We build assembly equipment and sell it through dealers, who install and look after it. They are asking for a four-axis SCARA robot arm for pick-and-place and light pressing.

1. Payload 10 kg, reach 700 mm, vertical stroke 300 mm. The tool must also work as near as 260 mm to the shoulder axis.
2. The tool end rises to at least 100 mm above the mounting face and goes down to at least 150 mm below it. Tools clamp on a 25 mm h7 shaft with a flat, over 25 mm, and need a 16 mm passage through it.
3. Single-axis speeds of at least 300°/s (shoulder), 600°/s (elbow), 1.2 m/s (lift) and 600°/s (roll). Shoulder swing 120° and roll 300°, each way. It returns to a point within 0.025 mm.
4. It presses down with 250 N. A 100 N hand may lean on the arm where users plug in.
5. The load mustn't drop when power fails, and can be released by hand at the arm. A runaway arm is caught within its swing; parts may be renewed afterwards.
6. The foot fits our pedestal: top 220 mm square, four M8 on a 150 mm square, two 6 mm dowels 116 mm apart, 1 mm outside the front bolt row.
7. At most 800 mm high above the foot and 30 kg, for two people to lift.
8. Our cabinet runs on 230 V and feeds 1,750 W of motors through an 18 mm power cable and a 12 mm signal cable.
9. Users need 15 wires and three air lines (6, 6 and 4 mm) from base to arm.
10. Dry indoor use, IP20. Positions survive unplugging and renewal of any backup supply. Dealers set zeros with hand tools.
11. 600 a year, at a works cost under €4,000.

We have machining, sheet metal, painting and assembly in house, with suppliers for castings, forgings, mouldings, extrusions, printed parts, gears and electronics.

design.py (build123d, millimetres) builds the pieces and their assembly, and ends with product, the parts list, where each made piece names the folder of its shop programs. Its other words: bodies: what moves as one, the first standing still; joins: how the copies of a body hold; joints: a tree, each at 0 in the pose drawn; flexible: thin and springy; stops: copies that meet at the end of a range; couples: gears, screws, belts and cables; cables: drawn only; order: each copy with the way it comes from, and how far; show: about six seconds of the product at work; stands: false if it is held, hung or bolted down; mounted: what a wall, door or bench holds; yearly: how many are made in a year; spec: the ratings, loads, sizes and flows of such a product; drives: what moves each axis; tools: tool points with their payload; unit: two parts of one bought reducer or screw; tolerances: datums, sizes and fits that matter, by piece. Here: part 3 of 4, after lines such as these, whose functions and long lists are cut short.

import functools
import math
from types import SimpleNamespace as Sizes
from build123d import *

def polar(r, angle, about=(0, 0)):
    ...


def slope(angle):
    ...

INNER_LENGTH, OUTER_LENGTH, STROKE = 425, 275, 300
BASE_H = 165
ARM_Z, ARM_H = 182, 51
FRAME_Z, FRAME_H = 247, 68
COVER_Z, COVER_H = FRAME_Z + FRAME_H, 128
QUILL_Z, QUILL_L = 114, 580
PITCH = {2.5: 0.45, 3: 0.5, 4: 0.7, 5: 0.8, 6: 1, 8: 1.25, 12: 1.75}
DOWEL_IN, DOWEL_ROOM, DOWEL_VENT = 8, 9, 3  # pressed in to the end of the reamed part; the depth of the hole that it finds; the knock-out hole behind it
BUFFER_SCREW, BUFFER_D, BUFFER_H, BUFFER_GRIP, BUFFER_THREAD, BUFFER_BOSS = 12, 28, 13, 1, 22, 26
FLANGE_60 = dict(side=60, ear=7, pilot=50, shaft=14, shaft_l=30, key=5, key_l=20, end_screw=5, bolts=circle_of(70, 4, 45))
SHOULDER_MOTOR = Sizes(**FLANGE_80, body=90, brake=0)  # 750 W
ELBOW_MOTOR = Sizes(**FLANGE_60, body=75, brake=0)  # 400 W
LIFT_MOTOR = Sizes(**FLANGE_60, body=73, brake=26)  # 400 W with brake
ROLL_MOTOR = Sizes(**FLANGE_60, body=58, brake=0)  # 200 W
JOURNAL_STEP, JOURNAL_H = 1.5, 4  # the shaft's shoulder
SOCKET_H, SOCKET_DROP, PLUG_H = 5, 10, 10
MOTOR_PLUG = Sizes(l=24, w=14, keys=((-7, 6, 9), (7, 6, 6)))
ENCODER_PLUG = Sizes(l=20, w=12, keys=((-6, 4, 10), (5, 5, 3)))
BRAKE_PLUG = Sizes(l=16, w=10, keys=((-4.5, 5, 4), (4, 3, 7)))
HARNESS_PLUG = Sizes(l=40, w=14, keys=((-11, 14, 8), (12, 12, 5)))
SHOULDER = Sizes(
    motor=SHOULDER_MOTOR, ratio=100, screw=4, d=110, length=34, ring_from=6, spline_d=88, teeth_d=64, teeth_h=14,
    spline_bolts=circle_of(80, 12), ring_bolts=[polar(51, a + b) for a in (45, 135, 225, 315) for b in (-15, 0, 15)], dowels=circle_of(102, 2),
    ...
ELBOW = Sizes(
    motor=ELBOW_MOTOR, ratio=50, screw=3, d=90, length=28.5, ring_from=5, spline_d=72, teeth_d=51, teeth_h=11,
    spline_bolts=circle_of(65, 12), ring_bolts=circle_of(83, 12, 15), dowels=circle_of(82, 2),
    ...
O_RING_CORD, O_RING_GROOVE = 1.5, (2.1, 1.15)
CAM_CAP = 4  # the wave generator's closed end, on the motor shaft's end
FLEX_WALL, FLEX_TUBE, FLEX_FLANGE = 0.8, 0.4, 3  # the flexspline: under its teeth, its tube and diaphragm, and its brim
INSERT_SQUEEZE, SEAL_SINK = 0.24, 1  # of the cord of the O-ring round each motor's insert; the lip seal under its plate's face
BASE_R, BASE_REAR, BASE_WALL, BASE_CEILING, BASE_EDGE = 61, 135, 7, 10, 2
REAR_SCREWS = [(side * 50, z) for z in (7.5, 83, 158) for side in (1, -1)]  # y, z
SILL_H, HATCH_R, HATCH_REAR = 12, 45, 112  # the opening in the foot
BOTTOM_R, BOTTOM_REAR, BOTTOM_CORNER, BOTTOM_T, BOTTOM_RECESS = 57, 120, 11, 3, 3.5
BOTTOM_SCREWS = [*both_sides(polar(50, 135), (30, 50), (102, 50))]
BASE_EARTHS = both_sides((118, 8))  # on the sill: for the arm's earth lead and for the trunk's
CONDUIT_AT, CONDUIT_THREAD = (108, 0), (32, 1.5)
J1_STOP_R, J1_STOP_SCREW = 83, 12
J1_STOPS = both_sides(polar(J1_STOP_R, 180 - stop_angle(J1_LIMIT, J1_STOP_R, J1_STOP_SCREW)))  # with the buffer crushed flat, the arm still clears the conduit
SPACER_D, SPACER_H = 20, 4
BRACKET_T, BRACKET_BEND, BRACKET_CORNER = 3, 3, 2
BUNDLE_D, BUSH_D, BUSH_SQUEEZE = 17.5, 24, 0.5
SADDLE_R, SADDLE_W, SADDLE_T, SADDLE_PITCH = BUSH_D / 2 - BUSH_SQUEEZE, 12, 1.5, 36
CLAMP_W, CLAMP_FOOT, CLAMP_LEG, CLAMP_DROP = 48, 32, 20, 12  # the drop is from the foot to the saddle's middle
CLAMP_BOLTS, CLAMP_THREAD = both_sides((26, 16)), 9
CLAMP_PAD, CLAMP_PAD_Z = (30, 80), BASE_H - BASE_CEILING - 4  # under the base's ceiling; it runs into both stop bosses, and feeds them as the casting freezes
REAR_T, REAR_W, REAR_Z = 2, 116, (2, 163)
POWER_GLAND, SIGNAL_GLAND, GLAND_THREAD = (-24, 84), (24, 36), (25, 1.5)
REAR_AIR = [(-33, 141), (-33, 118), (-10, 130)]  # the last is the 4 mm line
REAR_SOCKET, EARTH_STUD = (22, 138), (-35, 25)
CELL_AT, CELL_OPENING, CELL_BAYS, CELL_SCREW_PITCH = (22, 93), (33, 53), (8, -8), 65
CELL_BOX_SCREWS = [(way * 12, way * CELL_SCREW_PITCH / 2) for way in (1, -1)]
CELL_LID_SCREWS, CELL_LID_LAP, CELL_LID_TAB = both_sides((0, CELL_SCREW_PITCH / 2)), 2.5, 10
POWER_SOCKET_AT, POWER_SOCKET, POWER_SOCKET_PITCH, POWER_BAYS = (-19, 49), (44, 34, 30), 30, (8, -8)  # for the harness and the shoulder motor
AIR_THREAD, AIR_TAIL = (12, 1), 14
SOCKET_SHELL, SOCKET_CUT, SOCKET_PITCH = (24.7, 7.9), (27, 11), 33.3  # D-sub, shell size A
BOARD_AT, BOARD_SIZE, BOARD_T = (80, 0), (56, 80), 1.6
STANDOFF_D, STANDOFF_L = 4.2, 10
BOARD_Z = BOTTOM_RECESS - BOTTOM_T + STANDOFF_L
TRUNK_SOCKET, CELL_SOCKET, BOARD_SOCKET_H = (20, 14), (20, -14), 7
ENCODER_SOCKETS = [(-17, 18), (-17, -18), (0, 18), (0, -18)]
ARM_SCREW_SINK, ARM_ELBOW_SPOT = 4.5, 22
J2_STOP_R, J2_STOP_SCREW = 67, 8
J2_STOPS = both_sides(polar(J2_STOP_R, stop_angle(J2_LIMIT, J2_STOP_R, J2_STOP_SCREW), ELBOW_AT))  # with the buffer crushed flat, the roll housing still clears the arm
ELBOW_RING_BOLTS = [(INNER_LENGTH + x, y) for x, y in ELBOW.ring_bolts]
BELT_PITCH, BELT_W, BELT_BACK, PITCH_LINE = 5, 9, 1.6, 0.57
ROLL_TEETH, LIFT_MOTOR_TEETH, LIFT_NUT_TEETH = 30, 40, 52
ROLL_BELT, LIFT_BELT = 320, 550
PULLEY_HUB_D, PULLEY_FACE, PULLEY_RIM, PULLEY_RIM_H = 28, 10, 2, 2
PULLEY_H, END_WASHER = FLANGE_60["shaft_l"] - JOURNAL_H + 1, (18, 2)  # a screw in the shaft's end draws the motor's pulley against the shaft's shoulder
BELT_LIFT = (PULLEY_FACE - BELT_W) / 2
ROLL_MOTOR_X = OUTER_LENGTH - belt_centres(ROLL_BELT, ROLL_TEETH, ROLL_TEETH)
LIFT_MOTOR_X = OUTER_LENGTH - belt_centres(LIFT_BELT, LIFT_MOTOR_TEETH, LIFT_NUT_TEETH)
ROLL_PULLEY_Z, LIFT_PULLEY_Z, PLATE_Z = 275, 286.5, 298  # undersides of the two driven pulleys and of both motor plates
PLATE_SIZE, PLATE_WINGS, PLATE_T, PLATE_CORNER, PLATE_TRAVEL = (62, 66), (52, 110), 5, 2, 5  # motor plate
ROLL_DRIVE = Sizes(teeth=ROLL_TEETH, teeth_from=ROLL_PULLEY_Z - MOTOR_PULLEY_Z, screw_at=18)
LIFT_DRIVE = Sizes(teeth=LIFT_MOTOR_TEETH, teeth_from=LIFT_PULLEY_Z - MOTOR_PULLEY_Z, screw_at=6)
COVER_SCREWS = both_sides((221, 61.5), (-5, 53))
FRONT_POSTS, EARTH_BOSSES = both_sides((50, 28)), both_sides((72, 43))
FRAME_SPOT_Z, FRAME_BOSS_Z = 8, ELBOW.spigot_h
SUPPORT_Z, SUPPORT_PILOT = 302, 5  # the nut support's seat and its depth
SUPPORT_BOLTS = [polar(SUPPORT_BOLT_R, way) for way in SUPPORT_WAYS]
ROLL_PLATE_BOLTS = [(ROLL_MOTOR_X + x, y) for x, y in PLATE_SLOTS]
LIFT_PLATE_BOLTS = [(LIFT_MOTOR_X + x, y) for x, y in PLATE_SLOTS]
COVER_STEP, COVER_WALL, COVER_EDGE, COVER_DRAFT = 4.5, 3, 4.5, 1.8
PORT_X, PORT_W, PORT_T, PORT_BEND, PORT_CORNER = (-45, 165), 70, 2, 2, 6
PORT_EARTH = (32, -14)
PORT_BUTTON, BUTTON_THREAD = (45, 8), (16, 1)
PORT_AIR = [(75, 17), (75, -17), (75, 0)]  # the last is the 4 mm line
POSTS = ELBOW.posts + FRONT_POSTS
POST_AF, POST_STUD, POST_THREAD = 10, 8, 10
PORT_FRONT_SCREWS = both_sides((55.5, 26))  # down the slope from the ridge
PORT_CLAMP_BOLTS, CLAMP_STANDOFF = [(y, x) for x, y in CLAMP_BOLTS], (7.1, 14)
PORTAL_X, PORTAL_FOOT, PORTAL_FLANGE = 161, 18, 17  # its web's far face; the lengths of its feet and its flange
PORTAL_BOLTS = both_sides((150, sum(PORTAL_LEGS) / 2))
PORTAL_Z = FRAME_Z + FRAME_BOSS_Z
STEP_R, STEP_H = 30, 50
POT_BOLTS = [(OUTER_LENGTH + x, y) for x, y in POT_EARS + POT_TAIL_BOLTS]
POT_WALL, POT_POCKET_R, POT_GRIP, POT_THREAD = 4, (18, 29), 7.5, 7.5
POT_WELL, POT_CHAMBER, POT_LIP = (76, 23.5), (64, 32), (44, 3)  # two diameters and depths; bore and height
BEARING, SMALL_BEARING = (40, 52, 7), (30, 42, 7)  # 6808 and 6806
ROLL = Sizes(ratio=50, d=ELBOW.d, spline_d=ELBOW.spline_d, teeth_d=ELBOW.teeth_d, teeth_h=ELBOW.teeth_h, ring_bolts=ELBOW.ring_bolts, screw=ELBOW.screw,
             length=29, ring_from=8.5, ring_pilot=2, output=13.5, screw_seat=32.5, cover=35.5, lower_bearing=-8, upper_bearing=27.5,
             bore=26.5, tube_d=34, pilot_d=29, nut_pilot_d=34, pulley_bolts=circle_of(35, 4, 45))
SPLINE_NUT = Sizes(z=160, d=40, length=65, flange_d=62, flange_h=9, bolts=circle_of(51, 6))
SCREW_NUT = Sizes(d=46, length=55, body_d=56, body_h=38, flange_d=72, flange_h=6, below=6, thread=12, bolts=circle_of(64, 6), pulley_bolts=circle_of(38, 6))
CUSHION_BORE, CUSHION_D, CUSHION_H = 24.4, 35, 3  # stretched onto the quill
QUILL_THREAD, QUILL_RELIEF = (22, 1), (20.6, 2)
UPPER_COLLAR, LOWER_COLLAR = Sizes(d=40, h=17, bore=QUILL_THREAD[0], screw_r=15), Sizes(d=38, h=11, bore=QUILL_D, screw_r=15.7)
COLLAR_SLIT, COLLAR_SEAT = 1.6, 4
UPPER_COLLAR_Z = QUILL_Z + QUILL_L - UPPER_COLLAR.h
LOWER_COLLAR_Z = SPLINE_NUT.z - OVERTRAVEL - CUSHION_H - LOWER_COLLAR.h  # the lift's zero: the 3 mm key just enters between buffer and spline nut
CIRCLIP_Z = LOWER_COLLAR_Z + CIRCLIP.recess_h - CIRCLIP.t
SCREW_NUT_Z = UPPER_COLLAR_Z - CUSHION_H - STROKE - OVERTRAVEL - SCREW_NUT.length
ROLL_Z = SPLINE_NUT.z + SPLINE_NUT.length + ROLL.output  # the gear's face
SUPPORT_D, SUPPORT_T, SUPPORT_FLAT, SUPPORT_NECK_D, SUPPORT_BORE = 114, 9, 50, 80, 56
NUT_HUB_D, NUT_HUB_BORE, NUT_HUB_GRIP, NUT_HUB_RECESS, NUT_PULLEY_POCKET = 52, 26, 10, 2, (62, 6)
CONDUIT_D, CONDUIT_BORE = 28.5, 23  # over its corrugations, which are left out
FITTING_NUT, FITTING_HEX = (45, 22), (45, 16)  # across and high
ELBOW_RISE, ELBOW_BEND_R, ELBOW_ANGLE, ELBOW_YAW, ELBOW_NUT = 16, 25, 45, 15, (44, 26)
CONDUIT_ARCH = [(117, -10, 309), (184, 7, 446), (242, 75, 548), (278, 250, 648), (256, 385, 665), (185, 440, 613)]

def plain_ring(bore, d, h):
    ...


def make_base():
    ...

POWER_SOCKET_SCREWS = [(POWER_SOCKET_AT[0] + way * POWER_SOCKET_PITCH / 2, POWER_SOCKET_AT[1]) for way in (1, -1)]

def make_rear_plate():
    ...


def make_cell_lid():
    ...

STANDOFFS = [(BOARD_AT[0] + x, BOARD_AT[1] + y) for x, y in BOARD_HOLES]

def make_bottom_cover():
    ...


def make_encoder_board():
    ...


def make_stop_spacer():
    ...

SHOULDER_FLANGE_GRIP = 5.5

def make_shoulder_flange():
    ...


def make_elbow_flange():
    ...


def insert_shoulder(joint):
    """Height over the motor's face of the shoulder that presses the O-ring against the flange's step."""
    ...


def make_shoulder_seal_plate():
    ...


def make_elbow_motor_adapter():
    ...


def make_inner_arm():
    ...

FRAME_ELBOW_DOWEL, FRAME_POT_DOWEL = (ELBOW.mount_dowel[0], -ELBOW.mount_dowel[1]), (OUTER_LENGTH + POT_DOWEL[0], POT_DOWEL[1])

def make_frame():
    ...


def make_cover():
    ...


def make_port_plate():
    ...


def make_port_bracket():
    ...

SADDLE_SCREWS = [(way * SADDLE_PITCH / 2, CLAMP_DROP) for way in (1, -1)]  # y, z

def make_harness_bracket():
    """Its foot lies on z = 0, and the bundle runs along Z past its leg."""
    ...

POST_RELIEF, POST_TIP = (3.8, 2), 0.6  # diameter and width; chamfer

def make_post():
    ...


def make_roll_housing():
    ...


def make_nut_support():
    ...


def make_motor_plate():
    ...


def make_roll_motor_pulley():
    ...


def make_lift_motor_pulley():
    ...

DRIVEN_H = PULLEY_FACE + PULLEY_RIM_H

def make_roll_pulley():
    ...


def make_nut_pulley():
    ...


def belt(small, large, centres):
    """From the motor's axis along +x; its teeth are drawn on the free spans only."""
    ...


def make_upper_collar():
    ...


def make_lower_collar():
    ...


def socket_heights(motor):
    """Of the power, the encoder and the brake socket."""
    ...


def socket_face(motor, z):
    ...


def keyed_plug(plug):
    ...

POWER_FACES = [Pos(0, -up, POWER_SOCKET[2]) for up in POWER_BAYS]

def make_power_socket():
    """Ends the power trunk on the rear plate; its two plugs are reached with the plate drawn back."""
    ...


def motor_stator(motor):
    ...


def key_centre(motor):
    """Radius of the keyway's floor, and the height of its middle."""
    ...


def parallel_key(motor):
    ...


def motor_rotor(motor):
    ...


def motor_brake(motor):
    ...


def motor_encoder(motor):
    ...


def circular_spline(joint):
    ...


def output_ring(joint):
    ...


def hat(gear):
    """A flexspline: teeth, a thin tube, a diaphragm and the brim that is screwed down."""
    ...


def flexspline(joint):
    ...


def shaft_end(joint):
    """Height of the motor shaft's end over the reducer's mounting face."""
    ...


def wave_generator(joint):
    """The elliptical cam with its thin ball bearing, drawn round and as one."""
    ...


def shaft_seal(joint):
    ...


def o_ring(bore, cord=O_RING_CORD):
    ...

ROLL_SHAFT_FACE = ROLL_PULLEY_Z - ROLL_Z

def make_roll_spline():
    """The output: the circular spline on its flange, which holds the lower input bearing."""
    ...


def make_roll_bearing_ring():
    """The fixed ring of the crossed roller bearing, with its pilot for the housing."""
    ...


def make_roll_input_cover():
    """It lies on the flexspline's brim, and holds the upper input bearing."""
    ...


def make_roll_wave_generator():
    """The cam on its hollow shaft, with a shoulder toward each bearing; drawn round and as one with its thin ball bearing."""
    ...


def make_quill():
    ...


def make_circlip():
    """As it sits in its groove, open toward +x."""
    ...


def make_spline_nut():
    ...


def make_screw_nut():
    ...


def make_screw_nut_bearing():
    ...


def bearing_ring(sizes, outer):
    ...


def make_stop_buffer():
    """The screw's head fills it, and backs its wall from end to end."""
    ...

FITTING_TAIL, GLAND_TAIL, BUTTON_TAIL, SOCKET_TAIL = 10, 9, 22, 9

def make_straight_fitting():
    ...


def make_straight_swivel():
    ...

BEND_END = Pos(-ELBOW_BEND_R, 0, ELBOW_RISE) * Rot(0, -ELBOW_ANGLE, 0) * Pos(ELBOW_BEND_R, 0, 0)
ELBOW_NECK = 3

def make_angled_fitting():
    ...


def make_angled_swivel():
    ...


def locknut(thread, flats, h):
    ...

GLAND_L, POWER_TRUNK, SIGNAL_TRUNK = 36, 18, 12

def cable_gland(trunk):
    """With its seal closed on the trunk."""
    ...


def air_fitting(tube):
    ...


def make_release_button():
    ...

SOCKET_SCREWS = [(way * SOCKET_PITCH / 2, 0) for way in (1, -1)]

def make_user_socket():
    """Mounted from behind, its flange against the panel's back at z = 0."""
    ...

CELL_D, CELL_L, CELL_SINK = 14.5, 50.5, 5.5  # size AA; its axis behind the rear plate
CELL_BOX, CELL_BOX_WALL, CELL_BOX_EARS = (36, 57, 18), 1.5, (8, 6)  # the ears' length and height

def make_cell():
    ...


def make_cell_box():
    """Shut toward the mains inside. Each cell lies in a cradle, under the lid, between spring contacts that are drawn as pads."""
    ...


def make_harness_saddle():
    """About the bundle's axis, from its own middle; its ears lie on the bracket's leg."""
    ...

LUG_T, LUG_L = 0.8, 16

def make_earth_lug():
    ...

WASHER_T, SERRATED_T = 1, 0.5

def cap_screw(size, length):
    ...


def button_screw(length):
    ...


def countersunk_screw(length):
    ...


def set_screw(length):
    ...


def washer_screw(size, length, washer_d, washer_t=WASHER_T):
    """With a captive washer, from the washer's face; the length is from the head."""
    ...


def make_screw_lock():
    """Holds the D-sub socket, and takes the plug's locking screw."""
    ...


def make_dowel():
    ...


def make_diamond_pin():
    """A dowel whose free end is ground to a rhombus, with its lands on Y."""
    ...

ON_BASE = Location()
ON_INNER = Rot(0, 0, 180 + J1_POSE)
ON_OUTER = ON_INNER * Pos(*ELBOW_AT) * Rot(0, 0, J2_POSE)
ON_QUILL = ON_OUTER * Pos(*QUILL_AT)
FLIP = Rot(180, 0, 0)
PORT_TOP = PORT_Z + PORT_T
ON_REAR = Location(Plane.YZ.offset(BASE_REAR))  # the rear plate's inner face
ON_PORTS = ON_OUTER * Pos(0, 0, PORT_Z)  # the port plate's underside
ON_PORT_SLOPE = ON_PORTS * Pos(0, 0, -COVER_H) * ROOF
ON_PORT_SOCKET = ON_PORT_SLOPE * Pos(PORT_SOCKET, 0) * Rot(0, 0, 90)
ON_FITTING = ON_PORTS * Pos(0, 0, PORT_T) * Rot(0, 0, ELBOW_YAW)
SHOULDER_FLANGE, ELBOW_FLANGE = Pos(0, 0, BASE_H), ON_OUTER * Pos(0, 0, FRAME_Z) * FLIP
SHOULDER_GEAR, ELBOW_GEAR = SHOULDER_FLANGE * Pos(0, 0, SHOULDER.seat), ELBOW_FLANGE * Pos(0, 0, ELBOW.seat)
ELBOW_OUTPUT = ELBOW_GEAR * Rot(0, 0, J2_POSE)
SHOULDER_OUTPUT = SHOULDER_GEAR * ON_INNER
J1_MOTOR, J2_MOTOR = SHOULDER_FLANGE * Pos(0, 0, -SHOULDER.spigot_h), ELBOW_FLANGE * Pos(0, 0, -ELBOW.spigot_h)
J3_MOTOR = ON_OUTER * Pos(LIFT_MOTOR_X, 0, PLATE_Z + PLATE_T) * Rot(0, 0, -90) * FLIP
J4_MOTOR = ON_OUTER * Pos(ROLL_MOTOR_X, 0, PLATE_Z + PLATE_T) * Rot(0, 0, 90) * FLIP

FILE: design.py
MOTORS = [(J1_MOTOR, SHOULDER_MOTOR), (J2_MOTOR, ELBOW_MOTOR), (J3_MOTOR, LIFT_MOTOR), (J4_MOTOR, ROLL_MOTOR)]
PULLEY_ON_SHAFT = Pos(0, 0, JOURNAL_H + PULLEY_H) * FLIP
ROLL_GEAR, LIFT_NUT = ON_QUILL * Pos(0, 0, ROLL_Z), ON_QUILL * Pos(0, 0, SCREW_NUT_Z)
COLLARS = [ON_QUILL * Pos(0, 0, z) * Rot(0, 0, 155) for z in (LOWER_COLLAR_Z, UPPER_COLLAR_Z)]
ON_POWER_SOCKET = ON_REAR * Pos(*POWER_SOCKET_AT) * FLIP
HARNESS_BAY, SHOULDER_BAY = (ON_POWER_SOCKET * face for face in POWER_FACES)
MOTOR_SOCKETS, ENCODER_FACES = ([place * socket_face(motor, socket_heights(motor)[kind]) for place, motor in MOTORS] for kind in (0, 1))
BRAKE_FACE = J3_MOTOR * socket_face(LIFT_MOTOR, socket_heights(LIFT_MOTOR)[2])
PLUGS = {f"{name}-{k}": place for name, places in (("Motor plug", [*MOTOR_SOCKETS, SHOULDER_BAY]), ("Encoder plug", ENCODER_FACES), ("Brake plug", [BRAKE_FACE]), ("Harness plug", [HARNESS_BAY]))
         for k, place in enumerate(places, 1)}
KEYS = [place * Pos(key_centre(motor)[0], 0, key_centre(motor)[1]) for place, motor in MOTORS]
BUFFERS = [ON_INNER * Pos(J1_STOP_R, 0, ARM_Z) * FLIP, ON_OUTER * Pos(J2_STOP_R, 0, FRAME_Z) * FLIP]
EARTHS = [ON_REAR * Pos(*EARTH_STUD) * FLIP, ON_PORTS * Pos(*PORT_EARTH) * FLIP, *[Pos(x, y, SILL_H) * Rot(0, 0, math.copysign(90, y)) for x, y in BASE_EARTHS],
          *[ON_OUTER * Pos(x, y, FRAME_Z + FRAME_BOSS_Z) * Rot(0, 0, -math.copysign(120, y)) for x, y in EARTH_BOSSES]]
LUGS = [place * Pos(0, 0, SERRATED_T) for place in EARTHS]
CLAMPS = [Pos(*CONDUIT_AT, CLAMP_PAD_Z) * Rot(0, 0, 180) * FLIP, ON_OUTER * Pos(0, 0, PORT_TOP - CLAMP_STANDOFF[1]) * Rot(0, 0, 90) * FLIP]
ON_CELL = ON_REAR * Pos(*CELL_AT) * FLIP
# Each dowel from the face that it is pressed into: inner arm, joint flanges, base and roll housing
OUTPUT_FACES = [(output * Pos(0, 0, joint.length) * FLIP, joint.dowels) for output, joint in ((SHOULDER_OUTPUT, SHOULDER), (ELBOW_OUTPUT, ELBOW))]
DIAMOND_PINS = [face * Pos(*spots[1]) for face, spots in OUTPUT_FACES]
DOWELS = [face * Pos(x, y) for face, spots in (
    *[(face, spots[:1]) for face, spots in OUTPUT_FACES],
    (SHOULDER_GEAR, [SHOULDER.spline_dowel]), (ELBOW_GEAR, [ELBOW.spline_dowel]), (SHOULDER_FLANGE, [SHOULDER.mount_dowel]),
    (ON_OUTER * Pos(0, 0, FRAME_Z), [FRAME_ELBOW_DOWEL, FRAME_POT_DOWEL])) for x, y in spots]
DOWEL_HOMES = 2 * ["Inner arm-1"] + ["Shoulder flange-1", "Elbow flange-1", "Base-1", "Elbow flange-1", "Roll housing-1"]


def at(frame, spots, z, turn=Location()):
    return [frame * Pos(x, y, z) * turn for x, y in spots]


def point(frame, *p):
    return (frame * Pos(*p)).position


def way(frame, *v):
    return point(frame, *v) - frame.position


# ================================================================ harness
BEND = 3.2  # cable diameters of bend radius
SHEATH_X = (BASE_REAR - 14, BASE_REAR + REAR_T + GLAND_L - 6)  # each trunk, from where it is stripped to its gland's clamp
MOUTH = ON_FITTING * BEND_END * Pos(0, 0, ELBOW_NECK + ELBOW_NUT[1])
CONDUIT_FOOT = Vector(*CONDUIT_AT, BASE_H + FITTING_HEX[1] + FITTING_NUT[1])
CONDUIT_BODIES = 3 * ["upper swivel"] + 5 * ["lower swivel"]
# The arm's leads are thin-wall ETFE, as the conduit guards them: 4 x 0.5 mm2 in a braid to a motor, three pairs of 0.14 mm2 in a braid with a drain wire to an encoder,
# 15 x 0.14 mm2 for the user, 1.5 mm2 for earth. With the air lines they fill 42% of its bore. Each: its diameter, and its radius and angle in the bundle
LEADS = {
    "air 1": (6, 5.6, 182), "air 2": (6, 5.6, 248), "air 3": (4, 2.8, 343), "user": (4.5, 6.5, 130),
    "elbow power": (4.5, 6.5, 58), "lift power": (4.5, 2.5, 94), "roll power": (4.5, 6.5, 16),
    "elbow encoder": (3.5, 7, 322), "lift encoder": (3.5, 7, 94), "roll encoder": (3.5, 7, 292),
    "earth": (2.5, 7.4, 347), "button": (2.5, 1.3, 238), "brake": (2, 4.1, 295),
}
BUNDLE_TURN = -140  # the air lines lie toward their fittings in the base
# The way of each lead: how far it runs straight out of its first end, its corners, and how far straight out of its last end
ARM_WAYS = {
    "air 1": (39, (19, 17, 389), 12), "air 2": (48, 33), "air 3": (42, 26), "user": (22, (91, 33, 412), 18),
    "elbow power": (33, (40, 45, 349), (13, -27, 375), 6), "lift power": (28, (12, -40, 344), 11), "roll power": (81, 53),
    "elbow encoder": (29, (8, 39, 364), 47), "lift encoder": (17, (25, -40, 394), 17), "roll encoder": (125, (-17, 25, 399), 12),
    "earth": (13, (72, -17, 336), (-20, -17, 379), 4), "button": (19, (8, 8, 382), 3), "brake": (107, (-11, 2, 396), 7),
    "port earth": (12, (60, 45, 414), 8),
}

# In the base, every lead to the rear plate has a loop that lets the plate be drawn back 100 with all plugs in
BASE_WAYS = {
    "air 1": (20, (56, 2, 113), 81), "air 2": (19, (56, 13, 109), 81), "air 3": (39, (109, -40, 94), (109, -40, 124), 28),
    "user": (8, (63, -12, 99), (63, 22, 99), 12), "elbow power": (13, (66, -49, 107), 29), "lift power": (24, (63, -31, 109), 32),
    "roll power": (32, (67, -26, 101), 28), "elbow encoder": (12, (90, 17, 58), 9), "lift encoder": (7, 60), "roll encoder": (3, (102, 20, 61), 8),
    "earth": (16, (106, 35, 32), 11), "button": (40, (69, -9, 93), 26), "brake": (15, (70, 15, 57), 25),
    "shoulder power": (37, (95, -49, 104), (114, 13, 82), 20), "shoulder encoder": (16, (63, 26, 36), 8),
    "signal tail": (10, (100, 25, 68), (69, 36, 68), 52), "cells": (12, (114, 50, 30), (97, 50, 66), 20), "base earth": (25, (81, -49, 89), 40),
    "plate earth": (26, (108, 7, 67), 13),
}


@functools.cache
def conduit_stations():
    """Planes along the conduit from the outer arm to the base, each turned as little as may be from the last."""
    spots = [MOUTH.position, *map(Vector, CONDUIT_ARCH[::-1]), CONDUIT_FOOT]
    middle = [((b - a).normalized() + (c - b).normalized()).normalized() for a, b, c in zip(spots, spots[1:], spots[2:])]
    planes, across = [], way(MOUTH, 1, 0, 0)
    for spot, along in zip(spots, [way(MOUTH, 0, 0, 1), *middle, Vector(0, 0, -1)]):
        across = (across - along * across.dot(along)).normalized()
        planes.append(Location(Plane(spot, across, along)))
    return planes


def lay(lead):
    """A lead's place in the bundle's section."""
    d, r, angle = LEADS[lead]
    return polar(r, angle + BUNDLE_TURN)


def run(body, d, spots):
    """Straight runs through the spots, with bends at the corners."""
    spots = [Vector(p) for p in spots]
    ways = [(b - a).normalized() for a, b in zip(spots, spots[1:])]
    marks = [(spots[0], ways[0])]
    for corner, before, after in zip(spots[1:], ways, ways[1:]):
        back = BEND * d * slope(before.get_angle(after) / 2)
        marks += [(corner - before * back, before), (corner + after * back, after)]
    marks.append((spots[-1], ways[-1]))
    kept = [mark for mark, following in zip(marks, marks[1:]) if (following[0] - mark[0]).dot(mark[1]) > 2] + marks[-1:]
    return [[body, p, v] for p, v in kept]


def cable(d, through, finish="black rubber"):
    return {"d": d, "finish": finish, "through": through}


def led(body, d, frame, first, route, last):
    """From one end to the other; each end's Z is the way in which the lead leaves it."""
    out, *corners, back = route
    return run(body, d, [first.position, point(first, 0, 0, out), *[point(frame, *corner) for corner in corners], point(last, 0, 0, back), last.position])


def clamp_ends(lead):
    """Where a lead comes out of the clamp in the arm, and out of that in the base."""
    spots = point(ON_FITTING, *lay(lead), 0), point(conduit_stations()[-1], *lay(lead), 0)
    return [Pos(spot.X, spot.Y, point(clamp, 0, 0, CLAMP_DROP + SADDLE_W / 2).Z) * FLIP for spot, clamp in zip(spots, CLAMPS[::-1])]


def through_conduit(lead, in_arm, in_base, finish):
    """From an end in the outer arm, through both clamps and the conduit, to one in the base."""
    d, spot, stations, (upper, lower) = LEADS[lead][0], lay(lead), conduit_stations(), clamp_ends(lead)
    fitting = [["outer arm", point(ON_FITTING, *spot, ELBOW_RISE), way(ON_FITTING, 0, 0, 1)], ["upper swivel", point(ON_FITTING * BEND_END, *spot, 0), way(MOUTH, 0, 0, 1)]]
    arch = [[body, point(plane, *spot, 0), way(plane, 0, 0, 1)] for body, plane in zip(CONDUIT_BODIES[:-1] + ["base"], stations)]
    return cable(d, led("outer arm", d, ON_OUTER, in_arm, ARM_WAYS[lead], upper) + fitting + arch + led("base", d, ON_BASE, lower, BASE_WAYS[lead], in_base), finish)


def plug_end(face, plug, side):
    return face * Pos(side * plug.l / 2, 0, PLUG_H / 2) * Rot(0, side * 90, 0)


def harness_end(across):
    return HARNESS_BAY * Pos(across, 0, PLUG_H)


def board_end(spot):
    return Pos(BOARD_AT[0] + spot[0], BOARD_AT[1] + spot[1], BOARD_Z + BOARD_T + BOARD_SOCKET_H)


def trunk_end(gland, dy=0, dz=0):
    return ON_REAR * Pos(gland[0] + dy, gland[1] + dz, SHEATH_X[0] - BASE_REAR) * FLIP


def from_trunk(d, dy, dz, reach, finish):
    """The power trunk's cores, down into their socket."""
    start, corner = (point(trunk_end(POWER_GLAND, dy, dz), 0, 0, out) for out in (0, reach))
    return cable(d, run("base", d, [start, corner, (corner.X, corner.Y, POWER_SOCKET_AT[1] + POWER_SOCKET[1] / 2)]), finish)


ORANGE, GREEN, YELLOW, BLUE, BLACK = "#e8731c plastic", "#2e8b57 plastic", "#c9c12a plastic", "#3a7fd0 plastic", "black rubber"
REAR_LUG, PORT_LUG, ARM_BASE_LUG, TRUNK_BASE_LUG, ARM_LUG, BOND_LUG = (lug * Pos(LUG_L, 0, 2.3) * Rot(0, 90, 0) for lug in LUGS)
# Through the conduit: the end in the arm, the end in the base, and the colour
ARM_ENDS = {
    **{f"air {k}": (ON_PORTS * Pos(*port, PORT_T) * FLIP, ON_REAR * Pos(*rear, REAR_T) * FLIP, BLUE) for k, (port, rear) in enumerate(zip(PORT_AIR, REAR_AIR), 1)},
    "user": (ON_PORT_SOCKET * Pos(SOCKET_SHELL[0] / 2 - 1, 0, 2 - SOCKET_TAIL) * Rot(0, 100, 0), ON_REAR * Pos(*REAR_SOCKET, -SOCKET_TAIL) * FLIP, "grey plastic"),
    **{f"{axis} power": (plug_end(MOTOR_SOCKETS[k], MOTOR_PLUG, side), harness_end(across), ORANGE) for axis, k, side, across in (("elbow", 1, -1, -17), ("lift", 2, 1, -12), ("roll", 3, -1, -7))},
    **{f"{axis} encoder": (plug_end(ENCODER_FACES[k], ENCODER_PLUG, side), board_end(ENCODER_SOCKETS[k]), GREEN) for axis, k, side in (("elbow", 1, -1), ("lift", 2, 1), ("roll", 3, -1))},
    "earth": (ARM_LUG, ARM_BASE_LUG, YELLOW),
    "button": (ON_PORTS * Pos(*PORT_BUTTON, PORT_T - BUTTON_TAIL) * FLIP, harness_end(10), BLACK),
    "brake": (plug_end(BRAKE_FACE, BRAKE_PLUG, 1), harness_end(16), BLACK),
}
# Within the base: the diameter, both ends and the colour
BASE_ENDS = {
    "shoulder power": (5, plug_end(MOTOR_SOCKETS[0], MOTOR_PLUG, -1), plug_end(SHOULDER_BAY, MOTOR_PLUG, 1), ORANGE),
    "shoulder encoder": (4, plug_end(ENCODER_FACES[0], ENCODER_PLUG, 1), board_end(ENCODER_SOCKETS[0]), GREEN),
    "signal tail": (5, board_end(TRUNK_SOCKET), trunk_end(SIGNAL_GLAND), GREEN),
    "cells": (3, board_end(CELL_SOCKET), ON_CELL * Pos(0, CELL_BOX[1] / 2 - 6, CELL_BOX[2]), "#c0281e plastic"),
    "base earth": (3, TRUNK_BASE_LUG, trunk_end(POWER_GLAND, -2, 5), YELLOW),
    "plate earth": (3, REAR_LUG, trunk_end(POWER_GLAND, 2, 5), YELLOW),
}


def harness():
    return [
        cable(CONDUIT_D, [[body, plane.position, way(plane, 0, 0, 1)] for body, plane in zip(CONDUIT_BODIES, conduit_stations())], "black plastic"),
        *[cable(d, run("base", d, [(x, *gland) for x in SHEATH_X]), finish) for d, gland, finish in ((POWER_TRUNK, POWER_GLAND, ORANGE), (SIGNAL_TRUNK, SIGNAL_GLAND, GREEN))],
        *[from_trunk(4, dy, 0, 13, ORANGE) for dy in (-6, -2, 2, 6)], from_trunk(2.5, 2, -5, 9, BLACK), from_trunk(2.5, -2, -5, 9, YELLOW),
        *[through_conduit(lead, *ends) for lead, ends in ARM_ENDS.items()],
        *[cable(d, led("base", d, ON_BASE, first, BASE_WAYS[lead], last), finish) for lead, (d, first, last, finish) in BASE_ENDS.items()],
        cable(2.5, led("outer arm", 2.5, ON_OUTER, PORT_LUG, ARM_WAYS["port earth"], BOND_LUG), YELLOW),
    ]


if __name__ == "__main__":
    stop_spacer, post, plate, plug, buffer, dowel = make_stop_spacer(), make_post(), make_motor_plate(), keyed_plug(MOTOR_PLUG), make_stop_buffer(), make_dowel()
    small_key, encoder_plug, user_socket, lug, cushion = parallel_key(ELBOW_MOTOR), keyed_plug(ENCODER_PLUG), make_user_socket(), make_earth_lug(), plain_ring(CUSHION_BORE, CUSHION_D, CUSHION_H)
    air_6, air_4, air_nut, gland_nut = air_fitting(6), air_fitting(4), locknut(AIR_THREAD, 14, 4), locknut(GLAND_THREAD, 32, 5)
    bracket, saddle, bush, clamp_standoff = make_harness_bracket(), make_harness_saddle(), plain_ring(BUNDLE_D, BUSH_D, SADDLE_W), plain_ring(4, *CLAMP_STANDOFF)
    plate_screw, cover_screw, screw_lock, serrated = washer_screw(5, 16, 10), washer_screw(4, 12, 8), make_screw_lock(), plain_ring(4.3, 8, SERRATED_T)
    bottom_screw, port_screw, pulley_screw, standoff = countersunk_screw(10), button_screw(10), set_screw(5), plain_ring(3, STANDOFF_D, STANDOFF_L)
    plate_bolts = at(ON_OUTER, LIFT_PLATE_BOLTS + ROLL_PLATE_BOLTS, PLATE_Z + PLATE_T)
    end_screw, earth_nut = washer_screw(5, 16, *END_WASHER), locknut((4,), 7, 3.2)
    diamond_pin, o_ring_sink = make_diamond_pin(), O_RING_GROOVE[1] / 2
    assembly = Compound(children=[
        make_base(),  # Base-1
        *[place * stop_spacer for place in at(ON_BASE, J1_STOPS, BASE_H)],  # Stop spacer
        *[place * cap_screw(J1_STOP_SCREW, 25) for place in at(ON_BASE, J1_STOPS, BASE_H + SPACER_H)],  # Shoulder stop screw
        Pos(*CONDUIT_AT, BASE_H) * make_straight_fitting(),  # Straight conduit fitting-1
        Pos(*CONDUIT_AT, BASE_H) * make_straight_swivel(),  # Straight fitting swivel-1
        ON_REAR * make_rear_plate(),  # Rear plate-1
        *[place * cap_screw(4, 10) for place in at(ON_REAR, REAR_SCREWS, REAR_T)],  # Rear plate screw
        ON_REAR * Pos(*POWER_GLAND, REAR_T) * cable_gland(POWER_TRUNK),  # Cable gland-1
        ON_REAR * Pos(*SIGNAL_GLAND, REAR_T) * cable_gland(SIGNAL_TRUNK),  # Signal gland-1
        *[place * gland_nut for place in at(ON_REAR, [POWER_GLAND, SIGNAL_GLAND], 0, FLIP)],  # Gland locknut
        *[place * air_6 for place in at(ON_REAR, REAR_AIR[:2], REAR_T) + at(ON_PORTS, PORT_AIR[:2], PORT_T)],  # Air fitting
        *[place * air_4 for place in at(ON_REAR, REAR_AIR[2:], REAR_T) + at(ON_PORTS, PORT_AIR[2:], PORT_T)],  # Small air fitting
        *[place * air_nut for place in at(ON_REAR, REAR_AIR, 0, FLIP) + at(ON_PORTS, PORT_AIR, 0, FLIP)],  # Air locknut
        *[place * user_socket for place in (ON_REAR * Pos(*REAR_SOCKET), ON_PORT_SOCKET)],  # User socket
        *[place * screw_lock for place in at(ON_REAR * Pos(*REAR_SOCKET), SOCKET_SCREWS, REAR_T) + at(ON_PORT_SOCKET, SOCKET_SCREWS, PORT_T)],  # Screw lock
        ON_CELL * make_cell_box(),  # Cell box-1
        ON_CELL * Pos(CELL_BAYS[0], 0, CELL_SINK) * Rot(90, 0, 0) * make_cell(),  # Backup cell-1
        *[place * cap_screw(3, 6) for place in at(ON_REAR * Pos(*CELL_AT), CELL_BOX_SCREWS, REAR_T)],  # Cell box screw
        ON_REAR * Pos(*CELL_AT, REAR_T) * make_cell_lid(),  # Cell lid-1
        *[place * cap_screw(3, 8) for place in at(ON_REAR * Pos(*CELL_AT), CELL_LID_SCREWS, 2 * REAR_T)],  # Cell lid screw
        ON_POWER_SOCKET * make_power_socket(),  # Power socket-1
        *[place * cap_screw(3, 6) for place in at(ON_REAR, POWER_SOCKET_SCREWS, REAR_T)],  # Socket screw
        *[place * serrated for place in EARTHS],  # Serrated washer
        *[place * lug for place in LUGS],  # Earth lug
        *[place * Pos(0, 0, LUG_T) * earth_nut for place in LUGS[:2]],  # Earth nut
        *[place * cap_screw(4, 8) for place in (ON_REAR * Pos(*EARTH_STUD, REAR_T), ON_PORTS * Pos(*PORT_EARTH, PORT_T), *[lug_place * Pos(0, 0, LUG_T) for lug_place in LUGS[2:]])],  # Earth screw
        *[place * bracket for place in CLAMPS],  # Harness bracket
        *[place * cap_screw(4, 10) for clamp in CLAMPS for place in at(clamp, CLAMP_BOLTS, BRACKET_T)],  # Harness bracket screw
        *[place * Pos(0, 0, CLAMP_DROP - SADDLE_W / 2) * bush for place in CLAMPS],  # Harness bush
        *[place * Pos(0, 0, CLAMP_DROP) * saddle for place in CLAMPS],  # Harness saddle
        *[clamp * Pos(SADDLE_R - SADDLE_T, y, z) * Rot(0, -90, 0) * cap_screw(4, 8) for clamp in CLAMPS for y, z in SADDLE_SCREWS],  # Saddle screw
        Pos(0, 0, BOTTOM_RECESS - BOTTOM_T) * make_bottom_cover(),  # Bottom cover-1
        *[place * bottom_screw for place in at(ON_BASE, BOTTOM_SCREWS, BOTTOM_RECESS - BOTTOM_T, FLIP)],  # Bottom screw
        *[place * standoff for place in at(ON_BASE, STANDOFFS, BOTTOM_RECESS - BOTTOM_T)],  # Standoff
        Pos(*BOARD_AT, BOARD_Z) * make_encoder_board(),  # Encoder board-1
        *[place * cap_screw(3, 6) for place in at(ON_BASE, STANDOFFS, BOARD_Z + BOARD_T)],  # Board screw
        SHOULDER_FLANGE * make_shoulder_flange(),  # Shoulder flange-1
        *[place * cap_screw(5, 16) for place in at(SHOULDER_FLANGE, SHOULDER.mount_bolts, SHOULDER_FLANGE_GRIP)],  # Shoulder flange screw
        J1_MOTOR * make_shoulder_seal_plate(),  # Shoulder seal plate-1
        SHOULDER_GEAR * Pos(0, 0, -SHOULDER.seal_h - SEAL_SINK) * shaft_seal(SHOULDER),  # Shoulder seal-1
        J1_MOTOR * Pos(0, 0, (insert_shoulder(SHOULDER) + SHOULDER.insert_step) / 2) * o_ring(*SHOULDER.insert_ring),  # Shoulder motor O-ring-1
        SHOULDER_GEAR * Pos(0, 0, o_ring_sink) * o_ring(SHOULDER.o_rings[0]),  # Shoulder lower O-ring-1
        SHOULDER_GEAR * Pos(0, 0, SHOULDER.length - o_ring_sink) * o_ring(SHOULDER.o_rings[1]),  # Shoulder upper O-ring-1
        SHOULDER_GEAR * circular_spline(SHOULDER),  # Shoulder circular spline-1
        SHOULDER_OUTPUT * output_ring(SHOULDER),  # Shoulder bearing ring-1
        SHOULDER_OUTPUT * flexspline(SHOULDER),  # Shoulder flexspline-1
        SHOULDER_GEAR * wave_generator(SHOULDER),  # Shoulder wave generator-1
        SHOULDER_GEAR * Pos(0, 0, shaft_end(SHOULDER) + CAM_CAP) * cap_screw(6, 16),  # Shoulder shaft screw-1
        *[place * cap_screw(4, 16) for place in at(SHOULDER_GEAR, SHOULDER.spline_bolts, -SHOULDER.grip, FLIP)],  # Shoulder spline screw
        J1_MOTOR * motor_stator(SHOULDER_MOTOR),  # Shoulder stator-1
        J1_MOTOR * motor_rotor(SHOULDER_MOTOR),  # Shoulder rotor-1
        J1_MOTOR * motor_encoder(SHOULDER_MOTOR),  # Shoulder encoder-1
        KEYS[0] * parallel_key(SHOULDER_MOTOR),  # Shoulder key-1
        *[place * cap_screw(5, 16) for place in at(J1_MOTOR, SHOULDER_MOTOR.bolts, -SHOULDER_MOTOR.ear, FLIP)],  # Shoulder motor screw
        ON_INNER * Pos(0, 0, ARM_Z) * make_inner_arm(),  # Inner arm-1
        *[place * cap_screw(4, 35) for place in at(ON_INNER, SHOULDER.ring_bolts, ARM_Z + ARM_H - ARM_SCREW_SINK)],  # Shoulder ring screw
        *[place * Pos(0, 0, -DOWEL_IN) * dowel for place in DOWELS],  # Dowel
        *[place * Pos(0, 0, -DOWEL_IN) * diamond_pin for place in DIAMOND_PINS],  # Diamond pin
        *[place * buffer for place in BUFFERS],  # Stop buffer
        *[place * Pos(0, 0, BUFFER_GRIP) * cap_screw(BUFFER_SCREW, 20) for place in BUFFERS],  # Buffer screw
        *[place * cap_screw(J2_STOP_SCREW, 16) for place in at(ON_INNER, J2_STOPS, ARM_Z + ARM_H)],  # Elbow stop screw
        *[place * cap_screw(3, 20) for place in at(ON_INNER, ELBOW_RING_BOLTS, ARM_Z + ARM_ELBOW_SPOT, FLIP)],  # Elbow ring screw
        ELBOW_FLANGE * make_elbow_flange(),  # Elbow flange-1
        *[place * cap_screw(4, 16) for place in at(ON_OUTER, ELBOW.mount_bolts, FRAME_Z + FRAME_SPOT_Z)],  # Elbow flange screw
        J2_MOTOR * make_elbow_motor_adapter(),  # Elbow motor adapter-1
        J2_MOTOR * Pos(0, 0, (insert_shoulder(ELBOW) + ELBOW.insert_step) / 2) * o_ring(*ELBOW.insert_ring),  # Elbow motor O-ring-1
        ELBOW_GEAR * Pos(0, 0, o_ring_sink) * o_ring(ELBOW.o_rings[0]),  # Elbow upper O-ring-1
        ELBOW_GEAR * Pos(0, 0, ELBOW.length - o_ring_sink) * o_ring(ELBOW.o_rings[1]),  # Elbow lower O-ring-1
        ELBOW_GEAR * circular_spline(ELBOW),  # Elbow circular spline-1
        ELBOW_OUTPUT * output_ring(ELBOW),  # Elbow bearing ring-1
        ELBOW_OUTPUT * flexspline(ELBOW),  # Elbow flexspline-1
        ELBOW_GEAR * wave_generator(ELBOW),  # Elbow wave generator-1
        ELBOW_GEAR * Pos(0, 0, shaft_end(ELBOW) + CAM_CAP) * cap_screw(5, 16),  # Elbow shaft screw-1
        *[place * cap_screw(3, 16) for place in at(ELBOW_GEAR, ELBOW.spline_bolts, -ELBOW.grip, FLIP)],  # Elbow spline screw
        J2_MOTOR * motor_stator(ELBOW_MOTOR),  # Elbow stator-1
        J2_MOTOR * motor_rotor(ELBOW_MOTOR),  # Elbow rotor-1
        J2_MOTOR * motor_encoder(ELBOW_MOTOR),  # Elbow encoder-1
        *[place * cap_screw(5, 14) for place in at(J2_MOTOR, ELBOW_MOTOR.bolts, -ELBOW_MOTOR.ear, FLIP)],  # Elbow motor screw
        *[place * small_key for place in KEYS[1:]],  # Key
        ON_OUTER * Pos(0, 0, FRAME_Z) * make_frame(),  # Outer arm frame-1
        J3_MOTOR * motor_stator(LIFT_MOTOR),  # Lift stator-1
        J3_MOTOR * motor_rotor(LIFT_MOTOR),  # Lift rotor-1
        J3_MOTOR * motor_brake(LIFT_MOTOR),  # Lift brake-1
        J3_MOTOR * motor_encoder(LIFT_MOTOR),  # Lift encoder-1
        J4_MOTOR * motor_stator(ROLL_MOTOR),  # Roll stator-1
        J4_MOTOR * motor_rotor(ROLL_MOTOR),  # Roll rotor-1
        J4_MOTOR * motor_encoder(ROLL_MOTOR),  # Roll encoder-1
        *[ON_OUTER * Pos(x, 0, PLATE_Z) * plate for x in (LIFT_MOTOR_X, ROLL_MOTOR_X)],  # Motor plate
        *[place * cap_screw(5, 12) for motor in (J3_MOTOR, J4_MOTOR) for place in at(motor, FLANGE_60["bolts"], -FLANGE_60["ear"], FLIP)],  # Motor screw
        *[place * plate_screw for place in plate_bolts],  # Plate screw
        J3_MOTOR * PULLEY_ON_SHAFT * make_lift_motor_pulley(),  # Lift motor pulley-1
        J4_MOTOR * PULLEY_ON_SHAFT * make_roll_motor_pulley(),  # Roll motor pulley-1
        *[motor * PULLEY_ON_SHAFT * Pos(PULLEY_HUB_D / 2, 0, drive.screw_at) * Rot(0, 90, 0) * pulley_screw for motor, drive in ((J3_MOTOR, LIFT_DRIVE), (J4_MOTOR, ROLL_DRIVE))],  # Set screw
        *[motor * PULLEY_ON_SHAFT * FLIP * end_screw for motor in (J3_MOTOR, J4_MOTOR)],  # Pulley end screw
        ON_OUTER * Pos(LIFT_MOTOR_X, 0, LIFT_PULLEY_Z + BELT_LIFT) * belt(LIFT_MOTOR_TEETH, LIFT_NUT_TEETH, OUTER_LENGTH - LIFT_MOTOR_X),  # Lift belt-1
        ON_OUTER * Pos(ROLL_MOTOR_X, 0, ROLL_PULLEY_Z + BELT_LIFT) * belt(ROLL_TEETH, ROLL_TEETH, OUTER_LENGTH - ROLL_MOTOR_X),  # Roll belt-1
        *[place * plug for place in (*MOTOR_SOCKETS, SHOULDER_BAY)],  # Motor plug
        *[place * encoder_plug for place in ENCODER_FACES],  # Encoder plug
        BRAKE_FACE * keyed_plug(BRAKE_PLUG),  # Brake plug-1
        HARNESS_BAY * keyed_plug(HARNESS_PLUG),  # Harness plug-1
        *[place * Pos(0, 0, PLUG_H) * cap_screw(2.5, 14) for place in PLUGS.values()],  # Plug screw
        ON_QUILL * Pos(0, 0, SUPPORT_Z) * make_nut_support(),  # Nut support-1
        *[place * cap_screw(5, 20) for place in at(ON_QUILL, SUPPORT_BOLTS, SUPPORT_Z + SUPPORT_T)],  # Support screw
        LIFT_NUT * make_screw_nut_bearing(),  # Screw nut bearing-1
        LIFT_NUT * make_screw_nut(),  # Screw nut-1
        *[place * cap_screw(4, 16) for place in at(LIFT_NUT, SCREW_NUT.bolts, SCREW_NUT.below + SCREW_NUT.flange_h)],  # Nut flange screw
        ON_QUILL * Pos(0, 0, LIFT_PULLEY_Z) * make_nut_pulley(),  # Nut pulley-1
        *[place * cap_screw(4, 20) for place in at(LIFT_NUT, SCREW_NUT.pulley_bolts, -NUT_HUB_GRIP, FLIP)],  # Nut pulley screw
        ON_QUILL * Pos(0, 0, FRAME_Z) * make_roll_housing(),  # Roll housing-1
        *[place * cap_screw(4, 14) for place in at(ON_OUTER, POT_BOLTS, FRAME_Z - POT_GRIP, FLIP)],  # Housing screw
        ROLL_GEAR * make_roll_spline(),  # Roll circular spline-1
        ROLL_GEAR * make_roll_bearing_ring(),  # Roll bearing ring-1
        ROLL_GEAR * hat(ROLL),  # Roll flexspline-1
        ROLL_GEAR * make_roll_input_cover(),  # Roll input cover-1
        ROLL_GEAR * make_roll_wave_generator(),  # Roll wave generator-1
        ROLL_GEAR * Pos(0, 0, ROLL.upper_bearing) * bearing_ring(BEARING, outer=True),  # Upper input bearing outer ring-1
        ROLL_GEAR * Pos(0, 0, ROLL.upper_bearing) * bearing_ring(BEARING, outer=False),  # Upper input bearing inner ring-1
        ROLL_GEAR * Pos(0, 0, ROLL.lower_bearing) * bearing_ring(SMALL_BEARING, outer=True),  # Lower input bearing outer ring-1
        ROLL_GEAR * Pos(0, 0, ROLL.lower_bearing) * bearing_ring(SMALL_BEARING, outer=False),  # Lower input bearing inner ring-1
        *[place * cap_screw(3, 30) for place in at(ROLL_GEAR, ROLL.ring_bolts, ROLL.screw_seat)],  # Roll reducer screw
        ON_QUILL * Pos(0, 0, ROLL_PULLEY_Z) * make_roll_pulley(),  # Roll pulley-1
        *[place * cap_screw(3, 20) for place in at(ON_QUILL, ROLL.pulley_bolts, ROLL_PULLEY_Z + DRIVEN_H)],  # Roll pulley screw
        ON_QUILL * Pos(0, 0, SPLINE_NUT.z) * make_spline_nut(),  # Spline nut-1
        *[place * cap_screw(4, 10) for place in at(ROLL_GEAR, SPLINE_NUT.bolts, -ROLL.output - 4.5, FLIP)],  # Spline nut screw
        ON_QUILL * Pos(0, 0, FRAME_Z - STEP_H + POT_LIP[1]) * bearing_ring(BEARING, outer=True),  # Steady outer ring-1
        ON_QUILL * Pos(0, 0, FRAME_Z - STEP_H + POT_LIP[1]) * bearing_ring(BEARING, outer=False),  # Steady inner ring-1
        ON_QUILL * Pos(0, 0, QUILL_Z) * make_quill(),  # Quill-1
        ON_QUILL * Pos(0, 0, CIRCLIP_Z) * make_circlip(),  # Circlip-1

        COLLARS[0] * make_lower_collar(),  # Lower collar-1
        COLLARS[1] * make_upper_collar(),  # Upper collar-1
        *[place * Pos(collar.screw_r, COLLAR_SEAT, collar.h / 2) * Rot(-90, 0, 0) * cap_screw(3, 12) for place, collar in zip(COLLARS, (LOWER_COLLAR, UPPER_COLLAR))],  # Collar screw
        *[ON_QUILL * Pos(0, 0, z) * cushion for z in (LOWER_COLLAR_Z + LOWER_COLLAR.h, UPPER_COLLAR_Z - CUSHION_H)],  # Quill buffer
        *[place * post for place in at(ON_OUTER, POSTS, FRAME_Z + FRAME_BOSS_Z)],  # Post
        ON_OUTER * Pos(PORTAL_X, 0, PORTAL_Z) * make_port_bracket(),  # Port bracket-1
        *[place * cap_screw(5, 12) for place in at(ON_OUTER, PORTAL_BOLTS, PORTAL_Z + BRACKET_T)],  # Port bracket screw
        ON_OUTER * Pos(0, 0, COVER_Z) * make_cover(),  # Cover-1
        *[place * cover_screw for place in at(ON_OUTER, COVER_SCREWS, COVER_Z + COVER_WALL)],  # Cover screw
        ON_PORTS * make_port_plate(),  # Port plate-1
        *[place * port_screw for place in at(ON_PORTS, POSTS, PORT_T) + at(ON_PORT_SLOPE, PORT_FRONT_SCREWS, PORT_T)],  # Port plate screw
        *[place * clamp_standoff for place in at(ON_PORTS, PORT_CLAMP_BOLTS, PORT_T, FLIP)],  # Clamp standoff
        ON_FITTING * make_angled_fitting(),  # Angled conduit fitting-1
        ON_FITTING * make_angled_swivel(),  # Angled fitting swivel-1
        ON_PORTS * FLIP * locknut(CONDUIT_THREAD, 41, 7),  # Conduit locknut-1
        ON_PORTS * Pos(*PORT_BUTTON, PORT_T) * make_release_button(),  # Brake release button-1
        ON_PORTS * Pos(*PORT_BUTTON) * FLIP * locknut(BUTTON_THREAD, 19, 4),  # Button locknut-1
    ])


# ================================================================ product
def made(name, material, finish):
    return {name: {"folder": name.lower().replace(" ", "_"), "material": material, "finish": finish}}


def bought(name, finish, material, grams, threads=()):
    return {"bought": name, "finish": finish, "material": material, "grams": grams, **({"threads": list(threads)} if threads else {})}


def threads(size, z0, z1, spots=((0, 0),), male=False):
    d, pitch = size if isinstance(size, tuple) else (size, PITCH[size])
    return [{"male": male, "d": d, "pitch": pitch, "from": [x, y, z0], "to": [x, y, z1]} for x, y in spots]


def plug_thread(face):
    return [{"male": False, "d": 2.5, "pitch": PITCH[2.5], "from": list(point(face, 0, 0, 0)), "to": list(point(face, 0, 0, -6))}]


def motor_pieces(joint, motor, name, grams):
    """Stator, rotor, encoder and, if it has one, brake."""
    power, encoder, *brake = (plug_thread(socket_face(motor, z)) for z in socket_heights(motor))
    return {f"{joint} stator": bought(name, "#25272b paint", "steel", grams[0], power),
            f"{joint} rotor": bought(name, "steel", "steel", grams[1], threads(motor.end_screw, motor.shaft_l, motor.shaft_l - 14)),
            f"{joint} encoder": bought(name, "#a3201c plastic", "PBT-GF30", grams[2], encoder),
            **{f"{joint} brake": bought(name, "dark grey paint", "steel", grams[3], thread) for thread in brake}}


def reducer_pieces(joint, sizes, name, grams):
    top = sizes.length - FLEX_FLANGE
    return {f"{joint} circular spline": bought(name, "steel", "steel", grams[0], threads(sizes.screw, 0, 9, sizes.spline_bolts)),
            f"{joint} bearing ring": bought(name, "blackened steel", "steel", grams[1], threads(sizes.screw, top, top - 10, sizes.ring_bolts)),
            f"{joint} flexspline": bought(name, "steel", "steel", grams[2]),
            f"{joint} wave generator": bought(name, "steel", "steel", grams[3])}


def copies(name, first, last=None):
    """Copies 1 to first, or first to last."""
    return [f"{name}-{k}" for k in (range(first, last + 1) if last else range(1, first + 1))]


def one(*names):
    return [f"{name}-1" for name in names]


def put(names, source, travel):
    return {"put": [names] if isinstance(names, str) else names, "from": list(source), "travel": travel}


def group(name, first, *steps):
    return {"group": name, "steps": [{"put": [first] if isinstance(first, str) else first}, *steps]}


ABOVE, BELOW, BEHIND, WITHIN = (0, 0, 1), (0, 0, -1), (1, 0, 0), (-1, 0, 0)


def joint_gear(joint, out, o_ring_name, dowels, *more):
    """Reducer and flange, built on the bench, with the O-ring in its groove before the two meet; out is the reducer's side."""
    back = [-v for v in out]
    return group(
        f"{joint} gear", one(f"{joint} circular spline", f"{joint} bearing ring", f"{joint} flexspline"), put(o_ring_name, back, 30),
        group(f"{joint} flange", f"{joint} flange-1", *[put(dowel, side, 30) for dowel, side in zip(dowels, (out, back))]),
        put(f"@{joint} flange", back, 50), put(copies(f"{joint} spline screw", 12), back, 40), *more)


def belt_motor(axis, number, motor, parts):
    """Motor, plate, pulley and belt, built on the bench."""
    return group(
        f"{axis} motor", one(*[f"{axis} {part}" for part in parts]),
        put(f"Motor plate-{number}", BELOW, 50), put(copies("Motor screw", 4 * number - 3, 4 * number), ABOVE, 130),
        put(f"Key-{number + 1}", way(motor, 1, 0, 0), 60),
        group(f"{axis} pulley", f"{axis} motor pulley-1", put(f"{axis} belt-1", ABOVE, 40)), put(f"@{axis} pulley", BELOW, 40),
        put(f"Pulley end screw-{number}", BELOW, 40), put(f"Set screw-{number}", way(motor, 1, 0, 0), 60))


def earth(numbers, path):
    return [{"put": [f"{name}-{number}" for number in numbers], "path": path} for name in ("Serrated washer", "Earth lug", "Earth screw")]


def harness_clamp(number, travel):
    """The bracket, then the split bush round the leads, and the saddle over it."""
    side, screws = way(CLAMPS[number - 1], -1, 0, 0), (2 * number - 1, 2 * number)
    return [put(f"Harness bracket-{number}", BELOW, travel), put(copies("Harness bracket screw", *screws), BELOW, travel),
            put(f"Harness bush-{number}", side, 50), put(f"Harness saddle-{number}", side, 50), put(copies("Saddle screw", *screws), side, 50)]


def plug_in(plugs, lift):
    out = way(PLUGS[plugs[0]], 0, 0, 1)
    return [*[{"put": [plug], "path": [list(out * 4), list(lift)]} for plug in plugs], put([plug_screw(plug) for plug in plugs], out, 20)]


def plug_screw(plug):
    return f"Plug screw-{list(PLUGS).index(plug) + 1}"


WHITE, CAST, ALLOY = "#ececee paint", "aluminium A356", "aluminium 6061-T6"
BALL_SPLINE = "ball screw spline 25 x 25, hollow, 580 long, ends machined, with rotary screw nut and flanged spline nut"
ROLL_REDUCER = "hollow-shaft strain wave reducer size 20, 50:1, hat type, 90 x 50, bore 26.5, with crossed roller bearing and input shaft on two sealed ball bearings"
STRAIGHT_FITTING, ANGLED_FITTING = (f"swivel conduit fitting NW 23, {shape}, M32 x 1.5" for shape in ("straight", "45 degrees"))
INPUT_RINGS = [f"{place} input bearing {ring} ring" for place in ("Upper", "Lower") for ring in ("outer", "inner")]
ARM_PLUGS = [*copies("Motor plug", 2, 4), *copies("Encoder plug", 2, 4), "Brake plug-1"]
SCREWS = {
    "Rear plate screw": "M4x10", "Cell box screw": "M3x6", "Cell lid screw": "M3x8", "Socket screw": "M3x6", "Earth screw": "M4x8", "Board screw": "M3x6",
    "Shoulder flange screw": "M5x16", "Shoulder shaft screw": "M6x16", "Shoulder spline screw": "M4x16", "Shoulder motor screw": "M5x16", "Shoulder ring screw": "M4x35",
    "Elbow stop screw": "M8x16", "Elbow ring screw": "M3x20", "Elbow flange screw": "M4x16", "Elbow shaft screw": "M5x16",
    "Elbow spline screw": "M3x16", "Elbow motor screw": "M5x14", "Motor screw": "M5x12", "Plug screw": "M2.5x14", "Support screw": "M5x20",
    "Nut flange screw": "M4x16", "Nut pulley screw": "M4x20", "Housing screw": "M4x14", "Roll reducer screw": "M3x30", "Roll pulley screw": "M3x20",
    "Spline nut screw": "M4x10", "Collar screw": "M3x12", "Harness bracket screw": "M4x10", "Saddle screw": "M4x8", "Port bracket screw": "M5x12",
}
PLATED = ("Shoulder flange", "Shoulder ring", "Elbow stop", "Rear plate", "Cell box", "Cell lid", "Socket", "Earth", "Housing", "Collar")
ELBOW_AXIS, QUILL_AXIS = point(ON_OUTER, 0, 0, FRAME_Z), point(ON_QUILL, 0, 0, ROLL_Z)

product = {
    "name": "Four-axis SCARA robot, 10 kg, 700 mm",
    "yearly": 600,
    "pieces": {
        **made("Base", CAST, WHITE), **made("Inner arm", CAST, WHITE), **made("Outer arm frame", CAST, WHITE), **made("Roll housing", CAST, "#17a2a8 paint"),
        **made("Cover", "PC-ABS", "#ececee plastic"), **made("Port plate", "steel HC340LA", WHITE), **made("Rear plate", "steel DC01", WHITE),
        **made("Bottom cover", "steel DC01", "zinc steel"), **made("Motor plate", "mild steel S235", "zinc steel"),
        **made("Cell lid", "steel DC01", WHITE), **made("Port bracket", "steel DC01", "zinc steel"), **made("Harness bracket", "steel DC01", "zinc steel"),
        **made("Shoulder seal plate", ALLOY, "aluminium"), **made("Elbow motor adapter", ALLOY, "aluminium"),
        **made("Shoulder flange", ALLOY, "aluminium"), **made("Elbow flange", ALLOY, "aluminium"), **made("Nut support", ALLOY, "aluminium"),
        **made("Lift motor pulley", ALLOY, "aluminium"), **made("Roll motor pulley", ALLOY, "aluminium"), **made("Nut pulley", ALLOY, "aluminium"), **made("Roll pulley", ALLOY, "aluminium"),
        **made("Upper collar", "stainless steel 303", "stainless steel"), **made("Lower collar", "stainless steel 303", "stainless steel"),
        **made("Stop spacer", "free-cutting steel 11SMnPb30", "zinc steel"), **made("Encoder board", "FR4", "green"),
        "Post": {**made("Post", "free-cutting steel 11SMnPb30", "zinc steel")["Post"], "threads": threads(5, -POST_RELIEF[1], -POST_STUD, male=True)},
        **motor_pieces("Shoulder", SHOULDER_MOTOR, "AC servo motor 230 V 750 W, 2.39 N m, 80 flange, with absolute encoder", (1750, 650, 150)),
        **motor_pieces("Elbow", ELBOW_MOTOR, "AC servo motor 230 V 400 W, 1.27 N m, 60 flange, with absolute encoder and shaft seal", (820, 300, 90)),
        **motor_pieces("Lift", LIFT_MOTOR, "AC servo motor 230 V 400 W, 1.27 N m, 60 flange, with absolute encoder and 24 V brake", (800, 330, 90, 350)),
        **motor_pieces("Roll", ROLL_MOTOR, "AC servo motor 230 V 200 W, 0.64 N m, 60 flange, with absolute encoder", (580, 220, 90)),
        **reducer_pieces("Shoulder", SHOULDER, "strain wave reducer size 25, 100:1, hat type with crossed roller bearing", (480, 560, 120, 190)),
        **reducer_pieces("Elbow", ELBOW, "strain wave reducer size 20, 50:1, hat type with crossed roller bearing", (290, 330, 80, 110)),
        "Roll circular spline": bought(ROLL_REDUCER, "steel", "steel", 650, threads(4, -ROLL.output, 8 - ROLL.output, SPLINE_NUT.bolts)),
        "Roll bearing ring": bought(ROLL_REDUCER, "blackened steel", "steel", 315),
        "Roll flexspline": bought(ROLL_REDUCER, "steel", "steel", 80),
        "Roll input cover": bought(ROLL_REDUCER, "aluminium", "aluminium", 65),
        "Roll wave generator": bought(ROLL_REDUCER, "steel", "steel", 215, threads(3, ROLL_SHAFT_FACE, ROLL_SHAFT_FACE - 9.5, ROLL.pulley_bolts)),
        **{ring: bought(ROLL_REDUCER, "steel", "steel", grams) for ring, grams in zip(INPUT_RINGS, (21, 12, 16, 8))},
        "Quill": bought(BALL_SPLINE, "chrome", "steel", 950, threads(QUILL_THREAD, QUILL_L - UPPER_COLLAR.h + QUILL_RELIEF[1], QUILL_L, male=True)),
        "Circlip": {**bought("circlip DIN 471 25 x 1.2", "blackened steel", "spring steel", 1.9), "flexible": True},
        "Spline nut": bought(BALL_SPLINE, "chrome", "steel", 450),
        "Screw nut": bought(BALL_SPLINE, "steel", "steel", 480, threads(4, 0, SCREW_NUT.thread, SCREW_NUT.pulley_bolts)),
        "Screw nut bearing": bought(BALL_SPLINE, "steel", "steel", 320),
        "Steady outer ring": bought("ball bearing 6808-2RS, 40 x 52 x 7", "steel", "steel", 21),
        "Steady inner ring": bought("ball bearing 6808-2RS, 40 x 52 x 7", "steel", "steel", 12),
        "Lift belt": bought(f"toothed belt HTD {LIFT_BELT}-5M-{BELT_W}", "black rubber", "rubber CR", 19),
        "Roll belt": bought(f"toothed belt HTD {ROLL_BELT}-5M-{BELT_W}", "black rubber", "rubber CR", 11),
        "Shoulder seal": bought("rotary shaft seal 19 x 32 x 7, NBR", "black rubber", "rubber NBR", 6),
